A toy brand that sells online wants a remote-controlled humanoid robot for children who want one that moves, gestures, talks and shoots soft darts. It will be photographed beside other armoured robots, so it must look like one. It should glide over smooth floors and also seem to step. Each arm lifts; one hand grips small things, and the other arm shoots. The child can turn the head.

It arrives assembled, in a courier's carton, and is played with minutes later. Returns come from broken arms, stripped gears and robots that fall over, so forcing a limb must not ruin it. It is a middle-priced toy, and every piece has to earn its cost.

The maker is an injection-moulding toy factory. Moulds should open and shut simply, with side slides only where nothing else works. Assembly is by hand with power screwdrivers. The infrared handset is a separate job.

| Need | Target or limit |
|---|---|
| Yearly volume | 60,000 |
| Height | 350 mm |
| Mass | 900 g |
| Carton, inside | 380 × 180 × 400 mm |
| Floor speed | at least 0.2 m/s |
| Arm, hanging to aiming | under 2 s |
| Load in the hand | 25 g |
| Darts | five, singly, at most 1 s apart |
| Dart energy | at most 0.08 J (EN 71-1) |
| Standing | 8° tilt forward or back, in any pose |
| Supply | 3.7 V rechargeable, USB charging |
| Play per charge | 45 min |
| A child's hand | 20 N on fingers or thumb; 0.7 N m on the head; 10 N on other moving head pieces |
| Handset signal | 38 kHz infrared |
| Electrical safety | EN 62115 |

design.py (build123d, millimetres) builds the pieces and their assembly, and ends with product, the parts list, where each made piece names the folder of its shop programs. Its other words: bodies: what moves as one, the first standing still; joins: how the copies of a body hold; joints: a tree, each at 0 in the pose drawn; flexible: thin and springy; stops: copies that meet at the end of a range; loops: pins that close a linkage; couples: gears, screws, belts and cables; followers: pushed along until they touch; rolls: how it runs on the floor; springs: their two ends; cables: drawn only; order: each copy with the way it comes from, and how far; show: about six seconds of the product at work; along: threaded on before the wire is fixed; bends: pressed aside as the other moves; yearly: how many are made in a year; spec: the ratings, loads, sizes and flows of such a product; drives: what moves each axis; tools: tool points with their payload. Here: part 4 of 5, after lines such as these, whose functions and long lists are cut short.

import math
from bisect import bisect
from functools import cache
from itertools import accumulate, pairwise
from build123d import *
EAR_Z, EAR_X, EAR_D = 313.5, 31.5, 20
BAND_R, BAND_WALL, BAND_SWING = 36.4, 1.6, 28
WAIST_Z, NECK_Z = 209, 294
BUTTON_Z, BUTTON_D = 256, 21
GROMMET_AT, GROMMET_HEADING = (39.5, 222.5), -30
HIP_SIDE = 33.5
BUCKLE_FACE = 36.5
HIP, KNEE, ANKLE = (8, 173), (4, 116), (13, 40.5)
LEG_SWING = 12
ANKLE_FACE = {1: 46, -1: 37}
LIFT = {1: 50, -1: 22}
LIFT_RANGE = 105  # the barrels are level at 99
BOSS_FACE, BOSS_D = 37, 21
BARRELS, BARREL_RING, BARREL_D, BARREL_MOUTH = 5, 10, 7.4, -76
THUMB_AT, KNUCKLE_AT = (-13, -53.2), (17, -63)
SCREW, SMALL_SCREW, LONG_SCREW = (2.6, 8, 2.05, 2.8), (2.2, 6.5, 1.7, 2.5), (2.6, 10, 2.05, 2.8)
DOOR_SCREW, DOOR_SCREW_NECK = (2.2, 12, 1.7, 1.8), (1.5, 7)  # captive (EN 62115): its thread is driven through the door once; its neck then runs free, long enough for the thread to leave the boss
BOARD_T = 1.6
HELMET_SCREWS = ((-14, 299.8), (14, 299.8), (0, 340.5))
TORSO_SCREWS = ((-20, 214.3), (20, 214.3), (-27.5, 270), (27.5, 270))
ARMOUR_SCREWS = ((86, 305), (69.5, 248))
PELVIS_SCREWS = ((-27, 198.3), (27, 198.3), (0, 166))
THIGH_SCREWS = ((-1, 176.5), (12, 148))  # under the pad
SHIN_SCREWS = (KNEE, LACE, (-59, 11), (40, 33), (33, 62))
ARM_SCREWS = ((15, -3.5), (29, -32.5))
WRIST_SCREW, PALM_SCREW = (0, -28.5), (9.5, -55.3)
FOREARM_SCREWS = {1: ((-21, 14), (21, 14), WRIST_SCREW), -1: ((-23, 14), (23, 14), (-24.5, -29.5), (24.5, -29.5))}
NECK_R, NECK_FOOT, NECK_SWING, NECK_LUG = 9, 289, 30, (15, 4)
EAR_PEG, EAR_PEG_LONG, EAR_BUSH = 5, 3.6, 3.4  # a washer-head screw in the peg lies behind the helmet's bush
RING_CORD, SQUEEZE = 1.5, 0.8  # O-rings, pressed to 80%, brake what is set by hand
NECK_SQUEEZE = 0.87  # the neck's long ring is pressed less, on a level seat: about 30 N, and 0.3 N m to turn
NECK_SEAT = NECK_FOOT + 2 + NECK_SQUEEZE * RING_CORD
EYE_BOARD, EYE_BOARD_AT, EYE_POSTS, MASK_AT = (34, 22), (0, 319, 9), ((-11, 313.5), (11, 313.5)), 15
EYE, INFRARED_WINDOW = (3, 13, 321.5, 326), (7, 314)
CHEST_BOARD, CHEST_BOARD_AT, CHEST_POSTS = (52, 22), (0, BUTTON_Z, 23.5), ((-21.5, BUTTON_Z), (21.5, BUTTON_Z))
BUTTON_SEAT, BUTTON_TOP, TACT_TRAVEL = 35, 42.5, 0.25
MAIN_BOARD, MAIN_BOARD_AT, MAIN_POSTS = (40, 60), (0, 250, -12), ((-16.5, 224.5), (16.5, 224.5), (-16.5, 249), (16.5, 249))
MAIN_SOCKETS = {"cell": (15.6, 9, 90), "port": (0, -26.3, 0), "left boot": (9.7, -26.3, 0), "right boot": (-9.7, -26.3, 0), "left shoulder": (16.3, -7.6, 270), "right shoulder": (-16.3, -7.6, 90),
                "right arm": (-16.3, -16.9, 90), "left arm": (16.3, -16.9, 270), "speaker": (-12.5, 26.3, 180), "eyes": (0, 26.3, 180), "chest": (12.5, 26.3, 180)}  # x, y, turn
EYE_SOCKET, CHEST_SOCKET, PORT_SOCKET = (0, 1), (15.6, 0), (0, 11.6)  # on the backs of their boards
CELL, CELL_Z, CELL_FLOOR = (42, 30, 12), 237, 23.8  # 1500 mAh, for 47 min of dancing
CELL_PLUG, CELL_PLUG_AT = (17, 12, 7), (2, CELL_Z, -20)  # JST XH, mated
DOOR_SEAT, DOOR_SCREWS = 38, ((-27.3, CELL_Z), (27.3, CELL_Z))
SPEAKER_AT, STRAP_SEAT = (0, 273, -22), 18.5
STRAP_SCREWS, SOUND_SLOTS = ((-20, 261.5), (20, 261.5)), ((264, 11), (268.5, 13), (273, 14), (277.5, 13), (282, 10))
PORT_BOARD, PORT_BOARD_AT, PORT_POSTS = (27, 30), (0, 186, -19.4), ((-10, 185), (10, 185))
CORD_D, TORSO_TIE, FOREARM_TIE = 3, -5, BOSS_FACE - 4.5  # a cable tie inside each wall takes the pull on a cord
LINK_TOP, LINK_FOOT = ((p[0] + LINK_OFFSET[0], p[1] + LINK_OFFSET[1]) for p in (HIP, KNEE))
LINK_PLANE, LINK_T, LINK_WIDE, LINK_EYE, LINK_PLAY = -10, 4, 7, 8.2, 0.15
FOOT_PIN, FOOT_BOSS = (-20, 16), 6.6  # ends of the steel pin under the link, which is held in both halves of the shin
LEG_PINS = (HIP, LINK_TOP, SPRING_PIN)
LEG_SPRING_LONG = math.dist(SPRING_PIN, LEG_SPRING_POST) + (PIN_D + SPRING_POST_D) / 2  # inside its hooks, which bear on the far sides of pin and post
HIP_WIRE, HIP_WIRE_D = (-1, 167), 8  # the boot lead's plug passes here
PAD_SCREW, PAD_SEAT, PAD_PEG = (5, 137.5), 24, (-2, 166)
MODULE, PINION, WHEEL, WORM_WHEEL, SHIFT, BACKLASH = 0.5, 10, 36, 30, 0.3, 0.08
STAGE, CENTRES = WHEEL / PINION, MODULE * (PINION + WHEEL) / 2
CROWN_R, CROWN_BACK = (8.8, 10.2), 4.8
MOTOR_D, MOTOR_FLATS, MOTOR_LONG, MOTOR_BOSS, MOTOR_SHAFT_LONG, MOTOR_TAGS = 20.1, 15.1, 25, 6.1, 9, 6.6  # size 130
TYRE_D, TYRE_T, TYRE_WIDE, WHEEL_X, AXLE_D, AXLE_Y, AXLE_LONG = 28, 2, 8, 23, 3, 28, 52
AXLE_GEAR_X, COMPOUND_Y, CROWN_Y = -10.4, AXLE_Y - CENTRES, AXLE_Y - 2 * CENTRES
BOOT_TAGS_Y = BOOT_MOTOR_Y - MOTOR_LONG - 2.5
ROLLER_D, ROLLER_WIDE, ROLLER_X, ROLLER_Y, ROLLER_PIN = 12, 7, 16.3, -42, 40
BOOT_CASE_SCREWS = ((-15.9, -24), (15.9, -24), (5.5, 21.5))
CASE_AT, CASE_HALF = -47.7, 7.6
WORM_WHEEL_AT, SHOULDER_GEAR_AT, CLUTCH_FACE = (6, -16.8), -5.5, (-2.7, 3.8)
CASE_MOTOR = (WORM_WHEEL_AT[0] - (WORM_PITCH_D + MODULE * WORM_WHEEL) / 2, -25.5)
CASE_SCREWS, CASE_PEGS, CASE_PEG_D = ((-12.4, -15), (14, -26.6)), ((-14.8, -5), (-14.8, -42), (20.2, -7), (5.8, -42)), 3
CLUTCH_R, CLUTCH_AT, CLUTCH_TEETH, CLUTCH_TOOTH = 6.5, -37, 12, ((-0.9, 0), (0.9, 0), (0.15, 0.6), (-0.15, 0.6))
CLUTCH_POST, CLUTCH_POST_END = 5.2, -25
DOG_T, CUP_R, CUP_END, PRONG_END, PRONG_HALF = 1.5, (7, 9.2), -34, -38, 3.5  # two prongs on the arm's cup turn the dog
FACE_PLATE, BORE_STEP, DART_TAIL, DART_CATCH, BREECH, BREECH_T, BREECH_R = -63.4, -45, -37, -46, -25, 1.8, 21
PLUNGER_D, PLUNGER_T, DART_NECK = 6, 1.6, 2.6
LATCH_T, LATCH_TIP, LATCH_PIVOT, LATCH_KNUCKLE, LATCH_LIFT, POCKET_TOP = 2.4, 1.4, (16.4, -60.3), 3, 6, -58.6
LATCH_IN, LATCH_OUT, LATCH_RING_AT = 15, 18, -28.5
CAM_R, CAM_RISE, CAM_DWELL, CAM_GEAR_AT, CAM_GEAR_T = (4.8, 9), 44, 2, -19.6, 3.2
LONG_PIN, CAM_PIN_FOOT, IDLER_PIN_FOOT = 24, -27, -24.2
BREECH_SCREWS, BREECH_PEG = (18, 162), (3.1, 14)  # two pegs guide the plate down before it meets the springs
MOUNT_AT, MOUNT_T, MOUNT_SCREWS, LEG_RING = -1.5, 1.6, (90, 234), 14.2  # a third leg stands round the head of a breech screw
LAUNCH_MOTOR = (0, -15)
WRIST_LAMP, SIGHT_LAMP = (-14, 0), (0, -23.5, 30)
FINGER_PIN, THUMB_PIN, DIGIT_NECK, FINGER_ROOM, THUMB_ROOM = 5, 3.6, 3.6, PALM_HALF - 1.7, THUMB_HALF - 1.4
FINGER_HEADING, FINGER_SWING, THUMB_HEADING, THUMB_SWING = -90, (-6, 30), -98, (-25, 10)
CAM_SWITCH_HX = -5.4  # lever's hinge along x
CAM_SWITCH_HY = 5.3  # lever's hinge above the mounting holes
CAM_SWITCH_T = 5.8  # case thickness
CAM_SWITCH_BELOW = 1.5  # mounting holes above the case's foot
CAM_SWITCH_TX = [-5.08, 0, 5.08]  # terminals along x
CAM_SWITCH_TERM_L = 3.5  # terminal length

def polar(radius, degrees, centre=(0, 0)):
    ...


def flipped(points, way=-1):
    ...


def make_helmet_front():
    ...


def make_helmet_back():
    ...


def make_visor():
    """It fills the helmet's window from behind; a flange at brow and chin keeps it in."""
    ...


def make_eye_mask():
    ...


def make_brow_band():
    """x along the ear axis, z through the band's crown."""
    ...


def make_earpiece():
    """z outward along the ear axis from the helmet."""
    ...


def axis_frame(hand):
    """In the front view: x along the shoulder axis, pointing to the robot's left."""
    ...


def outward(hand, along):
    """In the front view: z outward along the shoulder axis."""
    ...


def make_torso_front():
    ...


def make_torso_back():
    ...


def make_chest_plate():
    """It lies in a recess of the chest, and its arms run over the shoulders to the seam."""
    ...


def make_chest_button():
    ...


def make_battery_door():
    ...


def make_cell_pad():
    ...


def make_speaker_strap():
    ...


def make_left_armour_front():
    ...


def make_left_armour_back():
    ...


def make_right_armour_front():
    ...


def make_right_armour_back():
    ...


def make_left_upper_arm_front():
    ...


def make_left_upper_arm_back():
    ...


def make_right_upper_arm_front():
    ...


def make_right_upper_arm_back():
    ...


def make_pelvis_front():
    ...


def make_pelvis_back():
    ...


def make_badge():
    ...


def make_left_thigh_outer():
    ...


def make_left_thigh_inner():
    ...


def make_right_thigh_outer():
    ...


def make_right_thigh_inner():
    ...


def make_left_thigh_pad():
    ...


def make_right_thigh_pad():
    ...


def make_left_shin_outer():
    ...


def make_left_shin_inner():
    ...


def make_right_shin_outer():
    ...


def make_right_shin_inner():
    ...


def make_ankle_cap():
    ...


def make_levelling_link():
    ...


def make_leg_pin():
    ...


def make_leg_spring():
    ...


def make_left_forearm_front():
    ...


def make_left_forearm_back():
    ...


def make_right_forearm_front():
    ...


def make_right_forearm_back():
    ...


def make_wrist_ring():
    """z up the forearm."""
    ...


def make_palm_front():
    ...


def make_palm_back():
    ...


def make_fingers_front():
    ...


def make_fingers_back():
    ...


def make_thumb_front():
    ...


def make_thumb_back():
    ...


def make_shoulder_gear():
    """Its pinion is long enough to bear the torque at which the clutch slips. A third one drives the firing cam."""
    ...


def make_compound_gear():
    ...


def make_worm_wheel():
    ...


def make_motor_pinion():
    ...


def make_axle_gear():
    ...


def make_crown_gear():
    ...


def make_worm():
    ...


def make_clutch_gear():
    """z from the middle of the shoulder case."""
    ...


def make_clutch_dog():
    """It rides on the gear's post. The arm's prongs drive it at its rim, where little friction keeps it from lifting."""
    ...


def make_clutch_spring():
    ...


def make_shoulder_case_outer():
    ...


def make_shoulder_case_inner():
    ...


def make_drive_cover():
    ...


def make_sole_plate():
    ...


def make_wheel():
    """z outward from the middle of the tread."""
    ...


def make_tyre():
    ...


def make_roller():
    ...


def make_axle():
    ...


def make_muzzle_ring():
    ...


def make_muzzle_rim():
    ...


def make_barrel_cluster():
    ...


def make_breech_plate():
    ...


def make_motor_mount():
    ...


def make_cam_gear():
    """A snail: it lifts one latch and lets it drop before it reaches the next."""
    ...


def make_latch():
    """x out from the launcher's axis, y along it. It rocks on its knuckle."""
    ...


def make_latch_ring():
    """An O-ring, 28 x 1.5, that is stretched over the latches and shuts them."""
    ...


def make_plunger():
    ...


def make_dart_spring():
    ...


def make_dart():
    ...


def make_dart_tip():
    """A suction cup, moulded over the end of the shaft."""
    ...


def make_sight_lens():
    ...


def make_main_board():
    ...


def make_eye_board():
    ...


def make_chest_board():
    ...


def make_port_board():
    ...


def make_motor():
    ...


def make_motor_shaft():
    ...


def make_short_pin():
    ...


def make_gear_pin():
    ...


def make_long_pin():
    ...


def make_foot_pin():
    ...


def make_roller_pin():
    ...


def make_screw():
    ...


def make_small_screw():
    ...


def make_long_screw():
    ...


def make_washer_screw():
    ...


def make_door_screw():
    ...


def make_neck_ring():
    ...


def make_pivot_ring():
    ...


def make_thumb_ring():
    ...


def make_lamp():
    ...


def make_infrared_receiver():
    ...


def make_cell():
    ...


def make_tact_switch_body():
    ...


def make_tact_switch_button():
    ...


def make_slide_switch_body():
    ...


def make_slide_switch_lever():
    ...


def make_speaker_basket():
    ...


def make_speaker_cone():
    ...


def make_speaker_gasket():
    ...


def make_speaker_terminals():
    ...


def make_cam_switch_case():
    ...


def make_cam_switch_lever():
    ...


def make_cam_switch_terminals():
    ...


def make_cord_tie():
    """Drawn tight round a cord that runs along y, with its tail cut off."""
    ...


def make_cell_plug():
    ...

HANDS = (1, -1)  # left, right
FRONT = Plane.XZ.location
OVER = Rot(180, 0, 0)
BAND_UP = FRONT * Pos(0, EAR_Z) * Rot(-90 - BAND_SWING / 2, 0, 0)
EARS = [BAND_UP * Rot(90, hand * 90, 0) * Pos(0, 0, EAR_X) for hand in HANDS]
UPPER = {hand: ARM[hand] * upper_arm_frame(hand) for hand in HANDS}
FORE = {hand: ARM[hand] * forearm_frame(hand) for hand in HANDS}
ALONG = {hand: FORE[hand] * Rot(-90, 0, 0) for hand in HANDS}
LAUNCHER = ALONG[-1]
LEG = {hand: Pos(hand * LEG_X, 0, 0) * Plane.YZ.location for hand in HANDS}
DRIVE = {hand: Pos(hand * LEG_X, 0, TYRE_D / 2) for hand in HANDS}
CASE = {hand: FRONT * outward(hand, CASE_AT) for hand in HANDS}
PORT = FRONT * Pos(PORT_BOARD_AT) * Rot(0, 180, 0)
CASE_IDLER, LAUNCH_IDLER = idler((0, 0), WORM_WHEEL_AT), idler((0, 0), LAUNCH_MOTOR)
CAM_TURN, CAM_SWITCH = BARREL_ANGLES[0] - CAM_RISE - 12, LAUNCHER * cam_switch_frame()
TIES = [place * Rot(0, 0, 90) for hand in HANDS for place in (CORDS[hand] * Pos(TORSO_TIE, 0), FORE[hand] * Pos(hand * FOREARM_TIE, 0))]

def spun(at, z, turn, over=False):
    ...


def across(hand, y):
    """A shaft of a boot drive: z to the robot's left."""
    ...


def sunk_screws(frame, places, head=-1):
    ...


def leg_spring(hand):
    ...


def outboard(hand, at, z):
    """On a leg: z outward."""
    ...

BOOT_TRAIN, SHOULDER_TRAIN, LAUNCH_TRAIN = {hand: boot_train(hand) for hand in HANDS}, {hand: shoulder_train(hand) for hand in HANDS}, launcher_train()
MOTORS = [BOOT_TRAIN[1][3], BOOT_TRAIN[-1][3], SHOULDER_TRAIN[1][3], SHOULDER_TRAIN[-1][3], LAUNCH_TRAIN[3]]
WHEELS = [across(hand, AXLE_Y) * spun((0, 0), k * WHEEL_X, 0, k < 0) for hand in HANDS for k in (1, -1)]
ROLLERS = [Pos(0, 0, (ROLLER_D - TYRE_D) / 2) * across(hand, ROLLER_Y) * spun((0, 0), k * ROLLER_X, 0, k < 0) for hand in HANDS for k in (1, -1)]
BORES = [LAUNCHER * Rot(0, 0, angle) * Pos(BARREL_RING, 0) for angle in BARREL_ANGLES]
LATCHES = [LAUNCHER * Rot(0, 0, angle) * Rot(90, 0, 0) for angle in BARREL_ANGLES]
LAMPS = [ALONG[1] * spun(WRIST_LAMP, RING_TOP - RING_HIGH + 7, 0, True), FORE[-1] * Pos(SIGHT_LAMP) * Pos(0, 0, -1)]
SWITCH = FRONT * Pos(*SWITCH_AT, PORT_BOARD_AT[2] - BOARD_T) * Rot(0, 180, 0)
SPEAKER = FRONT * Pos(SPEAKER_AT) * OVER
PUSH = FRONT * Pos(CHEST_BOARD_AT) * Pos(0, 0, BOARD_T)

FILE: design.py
SCREWS = {
    "helmet": sunk_screws(FRONT, HELMET_SCREWS), "torso": sunk_screws(FRONT, TORSO_SCREWS), "pelvis": sunk_screws(FRONT, PELVIS_SCREWS), "palm": sunk_screws(FORE[1], [PALM_SCREW]),
    "breech": [LAUNCHER * Pos(*polar(LEG_RING, angle), BREECH + BREECH_T) for angle in BREECH_SCREWS],
    **{(name, hand): places for hand in HANDS for name, places in {
        "armour": sunk_screws(FRONT, flipped(ARMOUR_SCREWS, hand)), "case": sunk_screws(CASE[hand], CASE_SCREWS, 1), "upper arm": sunk_screws(UPPER[hand], flipped(ARM_SCREWS, hand)),
        "forearm": sunk_screws(FORE[hand], FOREARM_SCREWS[hand]), "thigh": sunk_screws(LEG[hand], THIGH_SCREWS, hand), "pad": [outboard(hand, PAD_SCREW, PAD_SEAT + 1.6)],
        "shin": sunk_screws(LEG[hand], SHIN_SCREWS, -hand), "drive": sunk_screws(DRIVE[hand], BOOT_CASE_SCREWS, 1)}.items()}}
SMALL_SCREWS = {
    "eyes": [FRONT * spun(at, EYE_BOARD_AT[2], 0, True) for at in EYE_POSTS], "chest": [FRONT * spun(at, CHEST_BOARD_AT[2], 0, True) for at in CHEST_POSTS],
    "main": [FRONT * spun(at, MAIN_BOARD_AT[2] + BOARD_T, 0) for at in MAIN_POSTS], "port": [FRONT * spun(at, PORT_BOARD_AT[2], 0) for at in PORT_POSTS],
    "strap": [FRONT * spun(at, -STRAP_SEAT + BOARD_T, 0) for at in STRAP_SCREWS]}
WASHER_SCREWS = {"ears": [ear * Pos(0, 0, -EAR_PEG_LONG) * OVER for ear in EARS], **{("clutch", hand): [CASE[hand] * Pos(0, 0, CLUTCH_POST_END - CASE_AT)] for hand in HANDS}}

if __name__ == "__main__":
    screw, small_screw, long_screw, lamp, cord_tie = make_screw(), make_small_screw(), make_long_screw(), make_lamp(), make_cord_tie()
    motor, motor_shaft, pinion, compound_gear, crown_gear, axle_gear = make_motor(), make_motor_shaft(), make_motor_pinion(), make_compound_gear(), make_crown_gear(), make_axle_gear()
    worm, worm_wheel, shoulder_gear, clutch_gear, clutch_dog, clutch_spring = make_worm(), make_worm_wheel(), make_shoulder_gear(), make_clutch_gear(), make_clutch_dog(), make_clutch_spring()
    case_outer, case_inner, sole, cover = make_shoulder_case_outer(), make_shoulder_case_inner(), make_sole_plate(), make_drive_cover()
    short_pin, gear_pin, long_pin, roller_pin, leg_pin, axle = make_short_pin(), make_gear_pin(), make_long_pin(), make_roller_pin(), make_leg_pin(), make_axle()
    wheel, tyre, roller, link, spring, ankle_cap, earpiece = make_wheel(), make_tyre(), make_roller(), make_levelling_link(), make_leg_spring(), make_ankle_cap(), make_earpiece()
    latch, plunger, dart_spring, dart, dart_tip, pivot_ring = make_latch(), make_plunger(), make_dart_spring(), make_dart(), make_dart_tip(), make_pivot_ring()
    foot_pin, washer_screw, door_screw = make_foot_pin(), make_washer_screw(), make_door_screw()
    assembly = Compound(children=[
        FRONT * make_torso_front(),  # Torso front-1
        FRONT * make_torso_back(),  # Torso back-1
        FRONT * make_chest_plate(),  # Chest plate-1
        FRONT * Pos(0, BUTTON_Z) * make_chest_button(),  # Chest button-1
        FRONT * Pos(CHEST_BOARD_AT) * make_chest_board(),  # Chest board-1
        PUSH * make_tact_switch_body(),  # Push switch-1
        PUSH * make_tact_switch_button(),  # Push switch stem-1

        FRONT * Pos(MAIN_BOARD_AT) * make_main_board(),  # Main board-1
        SPEAKER * make_speaker_basket(),  # Speaker basket-1
        SPEAKER * make_speaker_cone(),  # Speaker cone-1
        SPEAKER * make_speaker_gasket(),  # Speaker gasket-1
        SPEAKER * make_speaker_terminals(),  # Speaker terminals-1
        FRONT * Pos(0, 0, -STRAP_SEAT) * make_speaker_strap(),  # Speaker strap-1
        FRONT * Pos(0, CELL_Z, -CELL_FLOOR) * make_cell(),  # Cell-1
        FRONT * Pos(CELL_PLUG_AT) * make_cell_plug(),  # Cell plug-1
        FRONT * Pos(0, 0, -DOOR_SEAT) * make_battery_door(),  # Battery door-1
        FRONT * Pos(0, CELL_Z, -DOOR_SEAT) * make_cell_pad(),  # Cell pad-1
        FRONT * make_pelvis_front(),  # Pelvis front-1
        FRONT * make_pelvis_back(),  # Pelvis back-1
        FRONT * Pos(0, 0, BUCKLE_FACE - 0.6) * make_badge(),  # Badge-1
        PORT * make_port_board(),  # Port board-1
        SWITCH * make_slide_switch_body(),  # Slide switch-1
        SWITCH * make_slide_switch_lever(),  # Slide switch lever-1
        FRONT * make_helmet_front(),  # Helmet front-1
        FRONT * make_helmet_back(),  # Helmet back-1
        FRONT * make_visor(),  # Visor-1
        FRONT * Pos(0, 0, MASK_AT) * make_eye_mask(),  # Eye mask-1
        FRONT * Pos(EYE_BOARD_AT) * make_eye_board(),  # Eye board-1
        FRONT * Pos(0, INFRARED_WINDOW[1], EYE_BOARD_AT[2] + BOARD_T) * make_infrared_receiver(),  # Infrared receiver-1
        BAND_UP * make_brow_band(),  # Brow band-1
        *[place * earpiece for place in EARS],  # Earpiece
        *[place * pivot_ring for place in (*(ear * Pos(0, 0, -1.1) for ear in EARS), FORE[1] * Pos(*KNUCKLE_AT, FINGER_ROOM - SQUEEZE * RING_CORD / 2))],  # Pivot ring
        FORE[1] * Pos(*THUMB_AT, THUMB_ROOM - SQUEEZE * RING_CORD / 2) * make_thumb_ring(),  # Thumb ring-1
        Pos(0, 0, NECK_SEAT - NECK_SQUEEZE * RING_CORD / 2) * make_neck_ring(),  # Neck ring-1
        FRONT * make_left_armour_front(),  # Left armour front-1
        FRONT * make_left_armour_back(),  # Left armour back-1
        FRONT * make_right_armour_front(),  # Right armour front-1
        FRONT * make_right_armour_back(),  # Right armour back-1
        *[CASE[hand] * case_outer for hand in HANDS],  # Shoulder case outer
        *[CASE[hand] * case_inner for hand in HANDS],  # Shoulder case inner
        *[SHOULDER_TRAIN[hand][0] * clutch_gear for hand in HANDS],  # Clutch gear
        *[SHOULDER_TRAIN[hand][0] * Pos(0, 0, CLUTCH_AT - CASE_AT) * clutch_dog for hand in HANDS],  # Clutch dog
        *[CASE[hand] * Pos(0, 0, CLUTCH_AT - CASE_AT + DOG_T) * clutch_spring for hand in HANDS],  # Clutch spring
        *[place * shoulder_gear for place in (SHOULDER_TRAIN[1][1], SHOULDER_TRAIN[-1][1], LAUNCH_TRAIN[0])],  # Shoulder gear
        *[SHOULDER_TRAIN[hand][2] * worm_wheel for hand in HANDS],  # Worm wheel
        *[SHOULDER_TRAIN[hand][4] * worm for hand in HANDS],  # Worm
        UPPER[1] * make_left_upper_arm_front(),  # Left upper arm front-1
        UPPER[1] * make_left_upper_arm_back(),  # Left upper arm back-1
        UPPER[-1] * make_right_upper_arm_front(),  # Right upper arm front-1
        UPPER[-1] * make_right_upper_arm_back(),  # Right upper arm back-1
        FORE[1] * make_left_forearm_front(),  # Left forearm front-1
        FORE[1] * make_left_forearm_back(),  # Left forearm back-1
        FORE[-1] * make_right_forearm_front(),  # Right forearm front-1
        FORE[-1] * make_right_forearm_back(),  # Right forearm back-1
        ALONG[1] * make_wrist_ring(),  # Wrist ring-1
        FORE[1] * make_palm_front(),  # Palm front-1
        FORE[1] * make_palm_back(),  # Palm back-1
        FORE[1] * make_fingers_front(),  # Fingers front-1
        FORE[1] * make_fingers_back(),  # Fingers back-1
        FORE[1] * make_thumb_front(),  # Thumb front-1
        FORE[1] * make_thumb_back(),  # Thumb back-1
        FORE[-1] * make_sight_lens(),  # Sight lens-1
        LAUNCHER * make_muzzle_ring(),  # Muzzle ring-1
        LAUNCHER * make_muzzle_rim(),  # Muzzle rim-1
        LAUNCHER * make_barrel_cluster(),  # Barrel cluster-1
        LAUNCHER * make_breech_plate(),  # Breech plate-1
        LAUNCHER * make_motor_mount(),  # Motor mount-1
        LAUNCHER * Rot(0, 0, CAM_TURN) * make_cam_gear(),  # Cam gear-1
        CAM_SWITCH * make_cam_switch_case(),  # Cam switch-1
        CAM_SWITCH * make_cam_switch_lever(),  # Cam switch lever-1
        CAM_SWITCH * make_cam_switch_terminals(),  # Cam switch terminals-1
        *[place * latch for place in LATCHES],  # Latch
        LAUNCHER * Pos(0, 0, LATCH_RING_AT) * make_latch_ring(),  # Latch ring-1
        *[place * Pos(0, 0, DART_TAIL) * plunger for place in BORES],  # Plunger
        *[place * Pos(0, 0, DART_TAIL + PLUNGER_T) * dart_spring for place in BORES],  # Dart spring
        *[place * dart for place in BORES],  # Dart
        *[place * dart_tip for place in BORES],  # Dart tip
        *[place * lamp for place in LAMPS],  # Lamp
        *[place * cord_tie for place in TIES],  # Cord tie
        LEG[1] * make_left_thigh_outer(),  # Left thigh outer-1
        LEG[1] * make_left_thigh_inner(),  # Left thigh inner-1
        LEG[1] * make_left_thigh_pad(),  # Left thigh pad-1
        LEG[-1] * make_right_thigh_outer(),  # Right thigh outer-1
        LEG[-1] * make_right_thigh_inner(),  # Right thigh inner-1
        LEG[-1] * make_right_thigh_pad(),  # Right thigh pad-1
        LEG[1] * make_left_shin_outer(),  # Left shin outer-1
        LEG[1] * make_left_shin_inner(),  # Left shin inner-1
        LEG[-1] * make_right_shin_outer(),  # Right shin outer-1
        LEG[-1] * make_right_shin_inner(),  # Right shin inner-1
        *[LEG[hand] * spun(ANKLE, hand * side * (ANKLE_FACE[side] - 2.5), 0, hand * side < 0) * ankle_cap for hand in HANDS for side in (1, -1)],  # Ankle cap
        *[LEG[hand] * Pos(0, 0, hand * (LINK_PLANE + LINK_T / 2) - LINK_T / 2) * link for hand in HANDS],  # Levelling link
        *[outboard(hand, at, LINK_PLANE + LINK_T) * leg_pin for hand in HANDS for at in LEG_PINS],  # Leg pin
        *[outboard(hand, LINK_FOOT, FOOT_PIN[0]) * foot_pin for hand in HANDS],  # Foot pin
        *[leg_spring(hand) * spring for hand in HANDS],  # Leg spring
        *[DRIVE[hand] * sole for hand in HANDS],  # Sole plate
        *[DRIVE[hand] * cover for hand in HANDS],  # Drive cover
        *[across(hand, AXLE_Y) * axle for hand in HANDS],  # Axle
        *[BOOT_TRAIN[hand][0] * axle_gear for hand in HANDS],  # Axle gear
        *[BOOT_TRAIN[hand][2] * crown_gear for hand in HANDS],  # Crown gear
        *[place * wheel for place in WHEELS],  # Wheel
        *[place * tyre for place in WHEELS],  # Tyre
        *[place * roller for place in ROLLERS],  # Roller
        *[place * compound_gear for place in (BOOT_TRAIN[1][1], BOOT_TRAIN[-1][1], *LAUNCH_TRAIN[1:3])],  # Compound gear
        *[place * motor for place in MOTORS],  # Motor
        *[place * motor_shaft for place in MOTORS],  # Motor shaft
        *[place * pinion for place in (BOOT_TRAIN[1][4], BOOT_TRAIN[-1][4], LAUNCH_TRAIN[4])],  # Motor pinion
        *[across(hand, COMPOUND_Y) * Pos(0, 0, -11.5) * short_pin for hand in HANDS],  # Short pin
        *[place * gear_pin for hand in HANDS for place in (across(hand, CROWN_Y) * Pos(0, 0, -9), CASE[hand] * Pos(*CASE_IDLER, -8), CASE[hand] * Pos(*WORM_WHEEL_AT, -8))],  # Gear pin
        *[LAUNCHER * place * long_pin for place in (Pos(0, 0, CAM_PIN_FOOT), Pos(*LAUNCH_IDLER, IDLER_PIN_FOOT))],  # Long pin
        *[Pos(0, 0, (ROLLER_D - TYRE_D) / 2) * across(hand, ROLLER_Y) * Pos(0, 0, -ROLLER_PIN / 2) * roller_pin for hand in HANDS],  # Roller pin
        *[place * screw for places in SCREWS.values() for place in places],  # Screw
        *[place * small_screw for places in SMALL_SCREWS.values() for place in places],  # Small screw
        *[LAUNCHER * Pos(*polar(LEG_RING, angle), BREECH + BREECH_T + 1.6) * long_screw for angle in MOUNT_SCREWS],  # Long screw
        *[place * washer_screw for places in WASHER_SCREWS.values() for place in places],  # Washer screw
        *[FRONT * spun(at, -DOOR_SEAT - BOARD_T, 0, True) * door_screw for at in DOOR_SCREWS],  # Door screw
    ])


# ---------------------------------------------------------------- the product
SIDES = {1: "left", -1: "right"}
WHITE, GREEN, DARK_GREEN, SMOKED, NATURAL, BLACK = "#f2f2f0 plastic", "#6cc417 plastic", "#0c3a1e plastic", "#0b0e0d plastic", "#ebe6d6 plastic", "#151515 plastic"
MADE = (
    (("Helmet front", "Helmet back", "Torso front", "Torso back", "Pelvis front", "Pelvis back", "Battery door", "Speaker strap", "Ankle cap", "Muzzle rim", "Sole plate", "Drive cover", "Levelling link",
      "Shoulder case outer", "Shoulder case inner", "Breech plate", "Motor mount",
      *(f"{side} {shell}" for side in ("Left", "Right") for shell in ("armour front", "armour back", "forearm front", "forearm back", "thigh outer", "thigh inner", "shin outer", "shin inner"))), "ABS", WHITE),
    (("Chest plate", "Badge", "Left thigh pad", "Right thigh pad", *(f"{shell} {side}" for shell in ("Palm", "Fingers", "Thumb") for side in ("front", "back"))), "ABS", GREEN),
    ([f"{side} upper arm {half}" for side in ("Left", "Right") for half in ("front", "back")], "ABS", "#9a9b9d paint"),
    (("Brow band", "Earpiece", "Wrist ring", "Muzzle ring", "Sight lens", "Chest button"), "PC", DARK_GREEN), (("Visor",), "PC", SMOKED), (("Barrel cluster",), "ABS", "#10231a plastic"),
    (("Motor pinion", "Crown gear", "Axle gear", "Clutch gear", "Cam gear", "Latch", "Plunger", "Wheel", "Compound gear", "Shoulder gear", "Worm wheel"), "acetal (POM)", NATURAL),
    (("Roller",), "acetal (POM)", BLACK), (("Worm", "Clutch dog"), "PA6", NATURAL),
    (("Dart",), "PP", "#f7861b plastic"), (("Dart tip",), "TPE", "#e3231c plastic"), (("Tyre",), "TPE", BLACK), (("Eye mask",), "PET", BLACK), (("Cell pad",), "foam", "black"),
    (("Axle",), "cold-heading steel C10C", "zinc steel"), (("Leg pin",), "bolt steel 23MnB4", "zinc steel"), (("Leg spring", "Clutch spring", "Dart spring"), "spring steel", "steel"),
    (("Main board", "Eye board", "Chest board", "Port board"), "FR4", "green"))
MOTOR, LOUDSPEAKER = "small brushed DC motor 130, 3.7 V, 13000 rpm, knurled shaft, with 100 nF across its terminals", "small loudspeaker 36 x 5.5, 8 ohm, 0.5 W"
PUSH_SWITCH, SLIDE_SWITCH = "tactile switch 6 x 6 x 7, through-hole, 1.6 N", "slide switch SPDT, 8.6 x 4.4, 2 mm travel, lever 4"
MICROSWITCH = "subminiature microswitch with lever, roller, 13 x 6, 3 A, PCB"


def spot(frame, *point):
    return [round(v, 3) for v in (frame * Pos(*point)).position]


def way(frame, *direction):
    return [round(v, 5) for v in (frame * Pos(*direction)).position - frame.position]


def numbered(piece, table):
    """The names of a piece's copies, under the keys of the table that places them."""
    ends = accumulate(map(len, table.values()))
    return {key: [f"{piece}-{n + 1}" for n in range(end - len(places), end)] for (key, places), end in zip(table.items(), ends)}


def hinge(name, on, frame, moves=None, **more):
    return {"name": name, "type": "hinge", "on": on, "moves": moves or name, "at": spot(frame, 0, 0, 0), "axis": way(frame, 0, 0, 1), **more}


def slide(name, on, frame, span, **more):
    return {**hinge(name, on, frame, **more), "type": "slide", "range": span}


def geared(follows, drive, ratio, *between):
    return {"follows": follows, "drive": drive, "ratio": ratio, "between": between}


def thread(d, pitch, start, end):
    """Of a screw that cuts its own."""
    return {"male": True, "d": d, "pitch": -pitch, "from": [0, 0, -start], "to": [0, 0, -end]}


def put(copies, frame=None, direction=(0, 0, 1), travel=40):
    copies = [copies] if isinstance(copies, str) else copies
    return {"put": copies} if frame is None else {"put": copies, "from": way(frame, *direction), "travel": travel}


def on(body, frame, *points):
    return [(body, Vector(spot(frame, *point))) for point in points]


def lead(d, finish, *stretches):
    """A cable through these points, each fixed to a body."""
    names, points = zip(*(point for stretch in stretches for point in stretch))
    runs = [(b - a).normalized() for a, b in pairwise(points)]
    headings = [(p + q).normalized() for p, q in pairwise((runs[0], *runs, runs[-1]))]
    return {"d": d, "finish": finish, "through": [[name, [round(v, 2) for v in point], [round(v, 3) for v in heading]] for name, point, heading in zip(names, points, headings)]}


def plugged(socket, *points, pin=0):
    """From a socket of the main board, and on through points in the front view."""
    x, y, turn = MAIN_SOCKETS[socket]
    x, y = polar(pin, turn, (x + MAIN_BOARD_AT[0], y + MAIN_BOARD_AT[1]))
    return on("torso", FRONT, (x, y, MAIN_BOARD_AT[2] + BOARD_T), (x, y, MAIN_BOARD_AT[2] + BOARD_T + 6), *points)


def cores(count):
    """The pins of a plug, 2 apart, and the colour of the wire on each."""
    return zip(range(1 - count, count, 2), ("red rubber", "black rubber", "white rubber", "yellow rubber"))


def built(name, steps, frame, direction=(0, 0, 1), travel=60):
    """A group that is built aside and then brought in."""
    return [{"group": name, "steps": steps}, put("@" + name, frame, direction, travel)]


def rolled_in(name, steps, mesh, clear):
    """A shaft with its gear: it is lowered just clear of the pinion before it, pushed into mesh, and rolled down into its seats."""
    return [{"group": name, "steps": steps}, {"put": ["@" + name], "turn": {"at": mesh, "axis": [1, 0, 0], "angle": 12}, "path": [[0, clear, 0.3], [0, 0, 60]]}]


S, SMALL, WASHER = numbered("Screw", SCREWS), numbered("Small screw", SMALL_SCREWS), numbered("Washer screw", WASHER_SCREWS)
UP, DOWN, WORLD = (0, 0, 1), (0, 0, -1), Location()
SHOTS, DART_FLIGHT = range(1, BARRELS + 1), DART_TAIL - BARREL_MOUTH + 1
bodies = {"torso": [], "head": ["Helmet front-1", "Helmet back-1", "Visor-1", "Eye mask-1", "Eye board-1", "Infrared receiver-1", "Neck ring-1", *S["helmet"], *SMALL["eyes"]], "brow band": ["Brow band-1", "Earpiece-1", "Earpiece-2", "Pivot ring-1", "Pivot ring-2", *WASHER["ears"]],
          "chest button": ["Chest button-1", "Push switch stem-1"], "main switch": ["Slide switch lever-1"]}
joints = [hinge("neck", "torso", Pos(0, 0, NECK_Z), "head", range=[-NECK_SWING, NECK_SWING], holds_by=["Neck ring-1", "Torso back-1"]),
          hinge("brow band", "head", Pos(0, 0, EAR_Z) * Plane.YZ.location, range=[0, BAND_SWING], holds_by=["Pivot ring-1", "Helmet back-1"]),
          slide("chest button", "torso", PUSH * OVER, [0, TACT_TRAVEL]),
          slide("main switch", "torso", SWITCH * Plane.YZ.location, [0, 2], holds_by=["Slide switch lever-1", "Slide switch-1"])]
# Ornaments and the halves of the digits are solvent-glued on plain faces, without locating tabs
joins = [["Earpiece-1", "Brow band-1", "glue"], ["Earpiece-2", "Brow band-1", "glue"], ["Badge-1", "Pelvis front-1", "glue"], ["Cell pad-1", "Battery door-1", "glue"],
         ["Push switch-1", "Chest board-1", "solder"], ["Slide switch-1", "Port board-1", "solder"], ["Infrared receiver-1", "Eye board-1", "solder"],
         ["Lamp-1", "Wrist ring-1", "glue"], ["Lamp-2", "Sight lens-1", "glue"], ["Sight lens-1", "Right forearm front-1", "glue"], ["Motor pinion-3", "Motor shaft-5", "press"],
         ["Chest plate-1", "Torso front-1", "glue"], ["Eye mask-1", "Visor-1", "glue"],
         ["Muzzle rim-1", "Muzzle ring-1", "glue"], ["Fingers front-1", "Fingers back-1", "glue"], ["Thumb front-1", "Thumb back-1", "glue"]]
stops = [{"joint": "neck", "at": k * NECK_SWING, "between": ["Helmet back-1", "Torso back-1"]} for k in (1, -1)]
couples, loops, springs, drives, wheels, legs, shoulder_drives, upper_arms = [], [], [], [], [], {}, {}, {}

for n, hand in enumerate(HANDS, 1):
    side, Side, a, b = SIDES[hand], SIDES[hand].title(), 2 * n - 1, 2 * n
    crown_pin, idler_pin, worm_wheel_pin = (f"Gear pin-{3 * n - k}" for k in (2, 1, 0))
    outside, inside = (0, 0, hand), (0, 0, -hand)

    # The leg is a parallelogram: thigh and link swing together, and the boot stays level. It has no motor: the boots, pulsed in turn, swing it.
    bodies[f"{side} thigh"] = [f"{Side} thigh outer-1", f"{Side} thigh inner-1", f"{Side} thigh pad-1", *S["thigh", hand], *S["pad", hand]]
    bodies[f"{side} boot"] = [f"{Side} shin outer-1", f"{Side} shin inner-1", f"Ankle cap-{a}", f"Ankle cap-{b}", f"Sole plate-{n}", f"Drive cover-{n}", f"Motor-{n}", f"Short pin-{n}", f"Roller pin-{n}", f"Foot pin-{n}", crown_pin,
                              *S["shin", hand], *S["drive", hand]]
    bodies |= {f"{side} link": [f"Levelling link-{n}"], f"{side} axle": [f"Axle-{n}", f"Axle gear-{n}", f"Wheel-{a}", f"Wheel-{b}", f"Tyre-{a}", f"Tyre-{b}"], f"{side} boot gear": [f"Compound gear-{n}"],
               f"{side} crown": [f"Crown gear-{n}"], f"{side} boot rotor": [f"Motor shaft-{n}", f"Motor pinion-{n}"], f"roller {a}": [f"Roller-{a}"], f"roller {b}": [f"Roller-{b}"]}
    joints += [hinge(f"{side} hip", "torso", LEG[hand] * Pos(HIP), f"{side} thigh", range=[-LEG_SWING, LEG_SWING]), hinge(f"{side} knee", f"{side} thigh", LEG[hand] * Pos(KNEE), f"{side} boot"),
               hinge(f"{side} link", "torso", LEG[hand] * Pos(*LINK_TOP, hand * (LINK_PLANE + LINK_T / 2))), hinge(f"{side} axle", f"{side} boot", across(hand, AXLE_Y)),
               hinge(f"{side} boot gear", f"{side} boot", across(hand, COMPOUND_Y)), hinge(f"{side} crown", f"{side} boot", across(hand, CROWN_Y)), hinge(f"{side} boot rotor", f"{side} boot", BOOT_TRAIN[hand][3]),
               *(hinge(f"roller {k}", f"{side} boot", Pos(ROLLERS[k - 1].position) * Plane.YZ.location) for k in (a, b))]
    loops.append({"between": [f"{side} link", f"{side} boot"], "at": spot(LEG[hand], *LINK_FOOT, hand * (LINK_PLANE + LINK_T / 2)), "axis": [1, 0, 0]})
    stops += [{"joint": f"{side} hip", "at": k * LEG_SWING, "between": [f"{Side} thigh outer-1", f"{Side} shin outer-1"]} for k in (1, -1)]
    springs.append({"copy": f"Leg spring-{n}", "from": ["torso", spot(leg_spring(hand), 0, 0, 0)], "to": [f"{side} thigh", spot(leg_spring(hand), 0, 0, LEG_SPRING_LONG)]})
    couples += [geared(f"{side} boot gear", f"{side} axle", -STAGE, f"Compound gear-{n}", f"Axle gear-{n}"), geared(f"{side} crown", f"{side} boot gear", -STAGE, f"Crown gear-{n}", f"Compound gear-{n}"),
                geared(f"{side} boot rotor", f"{side} crown", STAGE, f"Motor pinion-{n}", f"Crown gear-{n}")]
    drives.append({"joint": f"{side} axle", "by": [f"Motor-{n}", f"Motor shaft-{n}"], "rated": 0.03, "peak": 0.06, "speed": 1100})
    wheels += [[f"{side} axle", f"Tyre-{a}", f"Tyre-{b}"], [f"roller {a}", f"Roller-{a}"], [f"roller {b}", f"Roller-{b}"]]
    joins += [[f"Motor pinion-{n}", f"Motor shaft-{n}", "press"], [f"Axle gear-{n}", f"Axle-{n}", "press"],
              [f"Ankle cap-{a}", f"{Side} shin outer-1", "glue"], [f"Ankle cap-{b}", f"{Side} shin inner-1", "glue"],
              *([f"Wheel-{k}", f"Axle-{n}", "press"] for k in (a, b)), *([f"Tyre-{k}", f"Wheel-{k}", "press"] for k in (a, b))]
    axle_set = [put(f"Axle-{n}"), put(f"Axle gear-{n}", LEG[hand], DOWN), *(step for k, end in ((a, UP), (b, DOWN)) for step in (put(f"Wheel-{k}", LEG[hand], end), put(f"Tyre-{k}", LEG[hand], end)))]
    shafts = (("crown", [put(crown_pin), put(f"Crown gear-{n}", LEG[hand])], CROWN_Y - sum(CROWN_R) / 2, 2.4), ("boot gear", [put(f"Short pin-{n}"), put(f"Compound gear-{n}", LEG[hand])], COMPOUND_Y - MODULE * WHEEL / 2, 1.3),
              ("axle", axle_set, AXLE_Y - MODULE * WHEEL / 2, 1.3))
    boot_drive = [put(f"Sole plate-{n}"), *built(f"{side} rollers", [put(f"Roller pin-{n}"), put(f"Roller-{a}", LEG[hand]), put(f"Roller-{b}", LEG[hand], DOWN)], WORLD),
                  *built(f"{side} boot motor", [put([f"Motor-{n}", f"Motor shaft-{n}"]), put(f"Motor pinion-{n}", BOOT_TRAIN[hand][3])], WORLD),
                  *(step for name, steps, y, clear in shafts for step in rolled_in(f"{side} {name}", steps, spot(DRIVE[hand], 0, y, 0), clear)), put(f"Drive cover-{n}", WORLD), put(S["drive", hand], WORLD)]
    thigh_set = [put(f"{Side} thigh inner-1"), put(f"Leg spring-{n}", LEG[hand], outside), put(f"Levelling link-{n}", LEG[hand], outside), put([f"Leg pin-{3 * n - k}" for k in (2, 1, 0)], LEG[hand], outside, 70),
                 put(f"{Side} thigh outer-1", LEG[hand], outside), put(S["thigh", hand], LEG[hand], outside), put(f"{Side} thigh pad-1", LEG[hand], outside), put(S["pad", hand], LEG[hand], outside)]
    legs[hand] = [put(f"{Side} shin inner-1"), put(f"Foot pin-{n}", LEG[hand], outside), *built(f"{side} thigh", thigh_set, LEG[hand], outside, 80), *built(f"{side} boot drive", boot_drive, LEG[hand], outside, 80), put(f"{Side} shin outer-1", LEG[hand], outside, 60),
                  put(S["shin", hand], LEG[hand], inside, 60), put(f"Ankle cap-{a}", LEG[hand], outside), put(f"Ankle cap-{b}", LEG[hand], inside)]

    # The worm holds the arm where it stops. The sprung dog slips on the clutch gear when a child forces the arm, and at the stops; the two count as one body
    bodies[f"{side} arm"] = [*(f"{Side} {shell} {half}-1" for shell in ("upper arm", "forearm") for half in ("front", "back")), f"Clutch gear-{n}", f"Clutch dog-{n}", f"Clutch spring-{n}", f"Lamp-{n}", f"Cord tie-{b}",
                             *S["upper arm", hand], *S["forearm", hand], *WASHER["clutch", hand]]
    bodies |= {f"{side} shoulder gear": [f"Shoulder gear-{n}"], f"{side} worm wheel": [f"Worm wheel-{n}"], f"{side} shoulder rotor": [f"Motor shaft-{n + 2}", f"Worm-{n}"]}
    joints += [hinge(f"{side} shoulder", "torso", FRONT * axis_frame(hand) * Rot(0, -90, 0), f"{side} arm", range=[-LIFT[hand], LIFT_RANGE - LIFT[hand]]),
               hinge(f"{side} shoulder gear", "torso", CASE[hand] * Pos(CASE_IDLER)), hinge(f"{side} worm wheel", "torso", CASE[hand] * Pos(WORM_WHEEL_AT)), hinge(f"{side} shoulder rotor", "torso", SHOULDER_TRAIN[hand][3])]
    couples += [geared(f"{side} shoulder gear", f"{side} shoulder", hand * STAGE, f"Shoulder gear-{n}", f"Clutch gear-{n}"), geared(f"{side} worm wheel", f"{side} shoulder gear", -STAGE, f"Worm wheel-{n}", f"Shoulder gear-{n}"),
                geared(f"{side} shoulder rotor", f"{side} worm wheel", WORM_WHEEL, f"Worm-{n}", f"Worm wheel-{n}")]
    springs.append({"copy": f"Clutch spring-{n}", "from": [f"{side} arm", spot(FRONT * outward(hand, CLUTCH_AT + DOG_T), 0, 0, 0)], "to": [f"{side} arm", spot(FRONT * outward(hand, CLUTCH_POST_END), 0, 0, 0)]})
    stops += [{"joint": f"{side} shoulder", "at": lift - LIFT[hand], "between": [f"{Side} upper arm {half}-1", f"{Side} armour {half}-1"]} for lift, half in ((0, "front"), (LIFT_RANGE, "back"))]
    drives.append({"joint": f"{side} shoulder", "by": [f"Motor-{n + 2}", f"Motor shaft-{n + 2}"], "rated": 0.15, "peak": 0.2, "speed": 95})  # the peak is what the clutch passes
    joins.append([f"Worm-{n}", f"Motor shaft-{n + 2}", "press"])
    shoulder_drives[hand] = [put(f"Shoulder case inner-{n}"), put([idler_pin, worm_wheel_pin], CASE[hand]), put(f"Shoulder gear-{n}", CASE[hand]), put(f"Clutch gear-{n}", CASE[hand]), put(f"Worm wheel-{n}", CASE[hand]),
                             *built(f"{side} shoulder motor", [put([f"Motor-{n + 2}", f"Motor shaft-{n + 2}"]), put(f"Worm-{n}", SHOULDER_TRAIN[hand][3])], CASE[hand]),
                             put(f"Shoulder case outer-{n}", CASE[hand]), put(S["case", hand], CASE[hand]),
                             put(f"Clutch dog-{n}", CASE[hand]), put(f"Clutch spring-{n}", CASE[hand]), put(WASHER["clutch", hand], CASE[hand])]
    upper_arms[hand] = [put(f"{Side} upper arm front-1"), put(f"{Side} upper arm back-1", UPPER[hand], DOWN), put(S["upper arm", hand], UPPER[hand], DOWN)]

# The hand is set by hand: the palm's screw squeezes an O-ring on each digit's hub.
bodies["left arm"] += ["Wrist ring-1", "Palm front-1", "Palm back-1", *S["palm"]]
bodies |= {"fingers": ["Fingers front-1", "Fingers back-1", "Pivot ring-3"], "thumb": ["Thumb front-1", "Thumb back-1", "Thumb ring-1"]}
joints += [hinge("fingers", "left arm", FORE[1] * Pos(KNUCKLE_AT), range=FINGER_SWING, holds_by=["Pivot ring-3", "Palm front-1"]),
           hinge("thumb", "left arm", FORE[1] * Pos(THUMB_AT), range=THUMB_SWING, holds_by=["Thumb ring-1", "Palm front-1"])]
hand_set = [put("Palm back-1"), *(step for name in ("Fingers", "Thumb") for step in built(name.lower(), [put(f"{name} back-1"), put(f"{name} front-1", FORE[1])], FORE[1])),
            put(["Pivot ring-3", "Thumb ring-1"], FORE[1]), put("Palm front-1", FORE[1]), put(S["palm"], FORE[1], DOWN), *built("wrist ring", [put("Wrist ring-1"), put("Lamp-1", ALONG[1])], ALONG[1])]

# A dart cocks its plunger as it is pushed in. The cam lifts the five latches in turn, and its pegs work the switch that ends each shot.
bodies["right arm"] += ["Sight lens-1", "Muzzle ring-1", "Muzzle rim-1", "Barrel cluster-1", "Breech plate-1", "Motor mount-1", "Motor-5", "Long pin-1", "Long pin-2", "Latch ring-1", "Cam switch-1", "Cam switch terminals-1",
                        *(f"Dart spring-{k}" for k in SHOTS), "Long screw-1", "Long screw-2", *S["breech"]]
launcher_gears = ("Shoulder gear-3", "Compound gear-3", "Compound gear-4")
bodies |= {"firing cam": ["Cam gear-1"], **{f"launcher gear {k}": [gear] for k, gear in enumerate(launcher_gears, 1)}, "launcher rotor": ["Motor shaft-5", "Motor pinion-3"], "cam switch": ["Cam switch lever-1"]}
train = ("firing cam", "launcher gear 1", "launcher gear 2", "launcher gear 3", "launcher rotor")
joints += [hinge(name, "right arm", LAUNCHER * Pos(*at, CAM_GEAR_AT)) for name, at in zip(train, ((0, 0), LAUNCH_IDLER, (0, 0), LAUNCH_IDLER, LAUNCH_MOTOR))]
joints.append(hinge("cam switch", "right arm", CAM_SWITCH * Pos(CAM_SWITCH_HX, CAM_SWITCH_HY, CAM_SWITCH_T / 2) * OVER, range=[0, 10.5]))
couples += [geared(fast, slow, -STAGE, bodies[fast][-1], bodies[slow][-1]) for slow, fast in pairwise(train)]
drives.append({"joint": "firing cam", "by": ["Motor-5", "Motor shaft-5"], "rated": 0.08, "peak": 0.15, "speed": 140})
followers, latches, darts = [{"joint": "cam switch", "between": ["Cam switch lever-1", "Cam gear-1"], "toward": -1}], [], []
for k, barrel, blade in zip(SHOTS, BORES, LATCHES):
    bodies |= {f"plunger {k}": [f"Plunger-{k}"], f"dart {k}": [f"Dart-{k}", f"Dart tip-{k}"], f"latch {k}": [f"Latch-{k}"]}
    rocker = hinge(f"latch {k}", "right arm", blade * Pos(LATCH_PIVOT) * OVER, range=[0, LATCH_LIFT])
    joints += [rocker, slide(f"plunger {k}", "right arm", barrel * Pos(0, 0, DART_TAIL) * OVER, [0, DART_TAIL - BORE_STEP], after={f"latch {k}": LATCH_LIFT, f"dart {k}": DART_TAIL - BORE_STEP}),
               slide(f"dart {k}", "right arm", barrel * Pos(0, 0, BORE_STEP) * OVER, [0, DART_FLIGHT], comes_out=True, after={f"latch {k}": LATCH_LIFT}, holds_by=[f"Dart-{k}", f"Latch-{k}"])]
    stops.append({"joint": f"latch {k}", "at": 0, "between": [f"Latch-{k}", "Breech plate-1"]})
    followers.append({"joint": f"latch {k}", "between": [f"Latch-{k}", "Cam gear-1"], "toward": -1})
    springs.append({"copy": f"Dart spring-{k}", "from": [f"plunger {k}", spot(barrel, 0, 0, DART_TAIL + PLUNGER_T)], "to": ["right arm", spot(barrel, 0, 0, BREECH)]})
    joins.append([f"Dart tip-{k}", f"Dart-{k}", "overmould"])
    latches.append({"put": [f"Latch-{k}"], "turn": {"at": rocker["at"], "axis": rocker["axis"], "angle": 2 * LATCH_LIFT}, "path": [way(barrel, 0, 0, 4), way(barrel, 25, 0, 0)]})
    darts += built(f"dart {k}", [put(f"Dart-{k}"), put(f"Dart tip-{k}", LAUNCHER, DOWN)], LAUNCHER, DOWN)
launcher = [put("Barrel cluster-1"), put([f"Plunger-{k}" for k in SHOTS], LAUNCHER), put([f"Dart spring-{k}" for k in SHOTS], LAUNCHER), put("Breech plate-1", LAUNCHER), put(S["breech"], LAUNCHER),
            put("Muzzle rim-1", LAUNCHER, DOWN), *darts,
            *latches, {"put": ["Latch ring-1"], "in_place": "wound"},  # stretched over the muzzle end
            put(["Long pin-1", "Long pin-2"], LAUNCHER), put("Cam gear-1", LAUNCHER), put(["Cam switch-1", "Cam switch lever-1", "Cam switch terminals-1"], LAUNCHER),
            *(put(gear, LAUNCHER) for gear in launcher_gears), put("Motor mount-1", LAUNCHER), put(["Long screw-1", "Long screw-2"], LAUNCHER),
            *built("launcher motor", [put(["Motor-5", "Motor shaft-5"]), put("Motor pinion-3", LAUNCHER, DOWN)], LAUNCHER), put("Muzzle ring-1", LAUNCHER, DOWN)]

arms = {1: [put("Left forearm back-1"), *built("hand", hand_set, FORE[1]), *built("left upper arm", upper_arms[1], FORE[1]), put("Cord tie-2", FORE[1]), put("Left forearm front-1", FORE[1]), put(S["forearm", 1], FORE[1], DOWN)],
        -1: [put("Right forearm back-1"), *built("right upper arm", upper_arms[-1], FORE[-1]), *built("launcher", launcher, FORE[-1]), put("Cord tie-4", FORE[-1]),
             *built("sight", [put("Right forearm front-1"), put("Sight lens-1", FORE[-1], DOWN), put("Lamp-2", FORE[-1], DOWN)], FORE[-1]), put(S["forearm", -1], FORE[-1], DOWN)]}
ears = [step for n, ear in enumerate(EARS, 1) for step in built(f"ear {n}", [put(f"Earpiece-{n}"), put(f"Pivot ring-{n}", ear, DOWN), put(WASHER["ears"][n - 1], ear, DOWN)], FRONT, DOWN)]
head = [put("Helmet front-1"), *built("face", [put("Visor-1"), put("Eye mask-1", FRONT, DOWN), *built("eye board", [put("Eye board-1"), put("Infrared receiver-1", FRONT)], FRONT, DOWN), put(SMALL["eyes"], FRONT, DOWN)], FRONT, DOWN), *ears, put("Helmet back-1", FRONT, DOWN),
        put(S["helmet"], FRONT, DOWN), put("Neck ring-1", WORLD, DOWN), put("Brow band-1", BAND_UP)]
chest = [put("Torso front-1"), put("Chest plate-1", FRONT, UP, 60),
         *built("chest board", [put("Chest board-1"), put(["Push switch-1", "Push switch stem-1"], FRONT), put("Chest button-1", FRONT)], FRONT, DOWN), put(SMALL["chest"], FRONT, DOWN)]
pelvis_back = [put("Pelvis back-1"), *built("port board", [put("Port board-1"), put(["Slide switch-1", "Slide switch lever-1"], FRONT, DOWN)], FRONT), put(SMALL["port"], FRONT)]
door = [put("Battery door-1"), put("Cell pad-1", FRONT), put(["Door screw-1", "Door screw-2"], FRONT, DOWN)]
# The robot is built lying on its back. Head, arms, pelvis and legs are laid into the rear shells and plugged into the main board while it lies open; the front shells go on last.
order = [put("Torso back-1"), put([f"Speaker {part}-1" for part in ("basket", "cone", "gasket", "terminals")], FRONT), put("Speaker strap-1", FRONT), put(SMALL["strap"], FRONT),
         put("Main board-1", FRONT), put(SMALL["main"], FRONT), *(step for hand in HANDS for step in built(f"{SIDES[hand]} shoulder drive", shoulder_drives[hand], FRONT)), *built("head", head, FRONT),
         *(step for hand in HANDS for step in (*built(f"{SIDES[hand]} arm", arms[hand], CASE[hand]), put(f"{SIDES[hand].title()} armour back-1", FRONT, DOWN, 60))), put(["Cord tie-1", "Cord tie-3"], FRONT),
         *built("pelvis back", pelvis_back, FRONT, DOWN), *(step for hand in HANDS for step in built(f"{SIDES[hand]} leg", legs[hand], FRONT, UP, 110)),
         *built("chest", chest, FRONT), put(S["torso"], FRONT, DOWN, 60), *built("pelvis front", [put("Pelvis front-1"), put("Badge-1", FRONT)], FRONT), put(S["pelvis"], FRONT, DOWN, 60),
         *(step for hand in HANDS for step in (put(f"{SIDES[hand].title()} armour front-1", FRONT, UP, 60), put(S["armour", hand], FRONT, DOWN, 60))),
         put("Cell plug-1", FRONT, DOWN), put("Cell-1", FRONT, DOWN), *built("door", door, FRONT, DOWN)]

# Rails: the cell gives 3.7 V, 3 A at most, through XH plugs, a resettable fuse and the transistor that the slide switch turns on; a regulator makes 3.0 V, 60 mA from it; USB gives the charger 5 V, 0.3 A.
# Boot motors: bridges A and B of U4, 0.9 A each at most; twin leads through waist, hip and knee. Shoulder motors: bridges A and B of U5, 0.9 A each; twin leads in the chest.
# Launcher motor: Q2 with its diode, chopped to 45%, 0.9 A stalled; it fires while the arms rest. Loudspeaker: U3, 0.5 W.
# A dance runs four motors at 0.4 A, 1.9 A with sound and lamps. The boots start and stop on a 0.3 s ramp (0.9 m/s2, so the rollers stay down), and the arms not with them: 2.9 A at most.
# The right cord has four cores: the supply, spliced three ways in the forearm, and one each for motor, sight lamp and cam switch. The left cord has two, for the wrist lamp.
# Infrared receiver and eyes: four wires through the neck. Standby key and its lamps: three to the chest board. Switch and charger: four to the port board.
# No motor has a brake or an encoder. The cam switch ends each shot. The controller reads each shoulder's current, stops it as the clutch loads up at a stop, and times the other moves from there.
# The slide switch is the stop: it cuts every drive. Worms, gears, clutches, journals and O-rings are assembled with silicone grease.
WIRE = 0.9
eye_y, port_y, cables = EYE_BOARD_AT[1] + EYE_SOCKET[1], PORT_BOARD_AT[1] + PORT_SOCKET[1], []
plug_x, plug_y, plug_z = CELL_PLUG_AT
for k, finish in cores(4):
    cables.append(lead(WIRE, finish, plugged("eyes", (-k * 0.7, 280, 1), (-k / 2, 287, 1.5), pin=k), on("head", FRONT, (-k / 2, 299, -1), (-k / 2, 312, -4), (-k * 0.8, eye_y - 1, 0), (-k, eye_y, 5), (-k, eye_y, EYE_BOARD_AT[2]))))
    cables.append(lead(WIRE, finish, plugged("port", (k * 0.7, 220, 1), (k / 2, 213, 1), (k / 2, 203, -3), (k, port_y, -13), (k, port_y, PORT_BOARD_AT[2]), pin=k)))

for k, finish in cores(3):
    cables.append(lead(WIRE, finish, plugged("chest", (13 - k * 0.7, 272, 4), (15 - k / 2, 261 + k / 2, 10), (CHEST_SOCKET[0], BUTTON_Z + k, 18), (CHEST_SOCKET[0], BUTTON_Z + k, CHEST_BOARD_AT[2]), pin=k)))
    cables.append(lead(1.2, finish, plugged("cell", (19, 258 + k, 2), (23 + k * 0.3, 256 + k, -1), (23 + k * 0.6, 255.5, -11), (19, 254.5 + k * 0.6, -16.5), (-8, 253.5 + k * 0.6, -16), (-11.5 - k * 0.6, 247, -13.9),
                                                (-13.5 - k * 0.6, plug_y + 3 - k, -14.2), (-12.5 - k * 0.4, plug_y - k, plug_z + 1), (plug_x - CELL_PLUG[0] / 2, plug_y - k, plug_z), pin=1.25 * k)))
    cables.append(lead(1.2, finish, on("torso", FRONT, (plug_x + CELL_PLUG[0] / 2, plug_y - k, plug_z), (14, plug_y - k, plug_z), (17, plug_y - k, plug_z - 1.5), (17.5, plug_y - k, -CELL_FLOOR))))
for k, finish in cores(2):
    cables.append(lead(WIRE, finish, plugged("speaker", (-11 - k, 279.5, -0.5), (-7 - k, 284, -2), (-2 - k, 285, -9), pin=k), on("torso", SPEAKER, (-k * 1.6, -11.25, -4.3))))
    for hand in HANDS:
        side, tag, shift = SIDES[hand], k * MOTOR_TAGS, k * 0.5
        down = ((9.5, 220, 1.5), (8, 213, 2), (8, 203, 0), (14, 189, -4), (24, 184, -1), (27, 177, 0), (27.5, 170, 0), (30, HIP_WIRE[1], 0), (HIP_SIDE, HIP_WIRE[1], 0))
        cables.append(lead(WIRE, finish, plugged(f"{side} boot", *((hand * x, y, z + shift) for x, y, z in down), pin=k),
                           on(f"{side} thigh", LEG[hand], *((x - shift, y, hand * z) for x, y, z in ((*HIP_WIRE, -14), (-1.5, 164, -5), (-2.5, 155, -2), (-3.5, 144, -2), (4, 131, -2), (12, 120, -2)))),
                           on(f"{side} boot", LEG[hand], (11 - shift, 100, -2 * hand), (0, 72, shift), (-20, 44, tag / 2), (BOOT_TAGS_Y + 3, 35, tag)),
                           on(f"{side} boot", DRIVE[hand], (tag, BOOT_TAGS_Y - 1, 14), (tag, BOOT_TAGS_Y - 1, 9), (tag, BOOT_TAGS_Y, 1))))
        cables.append(lead(WIRE, finish, plugged(f"{side} shoulder", (hand * 16, 238 + k, 4 + 4 * k * hand), (hand * 18, 230 + k, 6 + 4 * k * hand), pin=k),
                           on("torso", CASE[hand], *((CASE_MOTOR[0] - tag + hand * dx, y, z) for dx, y, z in ((-1.5, -62, -6), (0, -60.5, -1.2), (0, -57, 0), (0, CASE_MOTOR[1] - MOTOR_LONG - 3, 0))))))
    cord_end = (FOREARM_TIE - 3, 0, 0)
    cables.append(lead(WIRE, finish, on("left arm", FORE[1], cord_end, (16, -3, k * 0.5), (-6, -15, k * 0.5), (WRIST_LAMP[0] + k, -27, 0)), on("left arm", LAMPS[0], (k, 0, -4))))
    cables.append(lead(WIRE, finish, on("right arm", FORE[-1], *flipped([cord_end]), (-26, -3, 3 + k * 0.5), (-18, -14, 16 + k * 0.5), (-8, -20 + k, 24)), on("right arm", LAMPS[1], (k, 0, -4))))
    terminal, outside = CAM_SWITCH_TX[k < 0], -CAM_SWITCH_BELOW - CAM_SWITCH_TERM_L
    cables.append(lead(WIRE, finish, on("right arm", FORE[-1], *flipped([cord_end]), (-25, -4, -5), (-17, -11 + k * 0.5, -17.5), (0, -11 + k * 0.5, -23.5), (11, -10 + k * 0.5, -20.5)),
                       on("right arm", CAM_SWITCH, (terminal + 1, outside + 1.5, 7), (terminal, outside + 0.8, CAM_SWITCH_T / 2))))
    round_motor = ((-15, 9, 19), (0, 15, 24.8), (11, 19, 22), (13, 24, 17)) if k > 0 else ((-18, 10, 12), (-13, 23, 15))
    cables.append(lead(WIRE, finish, on("right arm", FORE[-1], *flipped([cord_end]), (-26, 1.5, 4), *round_motor, (k * (MOTOR_TAGS + 0.2), MOUNT_AT + MOUNT_T + MOTOR_LONG + 2, -LAUNCH_MOTOR[1]))))
for hand, drape in zip(HANDS, (24, -12)):
    side, cord = SIDES[hand], [(hand * x, y, 0) for x, y in (polar(along, GROMMET_HEADING, GROMMET_AT) for along in (TORSO_TIE - 3, 0, 6))]
    cables += [lead(WIRE, finish, plugged(f"{side} arm", (hand * 18, 229 - hand * k * 0.7, 2), (hand * 23, 224 - hand * k / 2, 4.5), (hand * 28, 226 - hand * k / 2, 2.5), cord[0], pin=k)) for k, finish in cores(3 - hand)]
    cables.append(lead(CORD_D, "black rubber", on("torso", FRONT, *cord, (hand * 56, 209, -4)),
                       on(f"{side} arm", FORE[hand], *flipped(((0, drape, -44), (34, drape, -40), (55, drape / 2, -20), (51, 0, -4), (BOSS_FACE + 2, 0, 0), cord_end), hand))))


product = {
    "name": "Remote-controlled armoured toy robot, 350 mm", "yearly": 60000,
    "pieces": {
        **{name: {"folder": name.lower().replace(" ", "_"), "material": material, "finish": finish} for names, material, finish in MADE for name in names},
        "Screw": {"bought": "TAPPING 2.6x8"}, "Small screw": {"bought": "TAPPING 2.2x6.5"}, "Long screw": {"bought": "TAPPING 2.6x10"},
        "Washer screw": {"bought": "washer-head tapping screw 2.6 x 8, head 8, cross recess", "material": "steel", "finish": "zinc steel", "grams": 0.75, "threads": [thread(SCREW[0], 0.9, 0, SCREW[1])]},
        "Door screw": {"bought": "captive tapping screw 2.2 x 12, necked under its pan head, cross recess", "material": "steel", "finish": "zinc steel", "grams": 0.35, "threads": [thread(DOOR_SCREW[0], 0.8, DOOR_SCREW_NECK[1], DOOR_SCREW[1])]},
        "Short pin": {"bought": "ISO2338 2x10"}, "Gear pin": {"bought": "ISO2338 2x16"}, "Long pin": {"bought": "ISO2338 2x24"}, "Foot pin": {"bought": "ISO2338 4x36"}, "Roller pin": {"bought": "ISO2338 2x40"},
        "Neck ring": {"bought": "ORING 18x1.5"}, "Pivot ring": {"bought": "ORING 5x1.5"}, "Thumb ring": {"bought": "ORING 4x1.5"},
        "Motor": {"bought": MOTOR, "material": "steel", "finish": "zinc steel", "grams": 16.6}, "Motor shaft": {"bought": MOTOR, "material": "steel", "finish": "steel", "grams": 0.3},
        "Lamp": {"bought": "LED 3 mm, green, 2.1 V 10 mA", "material": "epoxy", "finish": "clear", "grams": 0.2},
        "Infrared receiver": {"bought": "infrared receiver module 38 kHz, 3 V, surface mount, top view, 7.5 x 5.3 x 4", "material": "epoxy", "finish": BLACK, "grams": 0.2},
        "Cell": {"bought": "lithium polymer cell 123040, 3.7 V 1500 mAh, 5 C, with protection and thermistor", "material": "lithium polymer", "finish": "aluminium", "grams": 30},
        "Cell plug": {"bought": "in-line connector JST XH, 3 ways, 3 A, on its leads", "material": "PA6", "finish": NATURAL, "grams": 1},
        "Cord tie": {"bought": "nylon cable tie 2.5 wide, 80 N, closed round a 3 mm cord", "material": "PA6", "finish": NATURAL, "grams": 0.12},
        "Latch ring": {"bought": "elastic ring 28 x 1.5, NBR 70", "material": "rubber", "finish": "black rubber", "grams": 0.2},
        "Cam switch": {"bought": MICROSWITCH, "material": "PBT", "finish": BLACK, "grams": 0.45}, "Cam switch lever": {"bought": MICROSWITCH, "material": "stainless steel", "finish": "steel", "grams": 0.2},
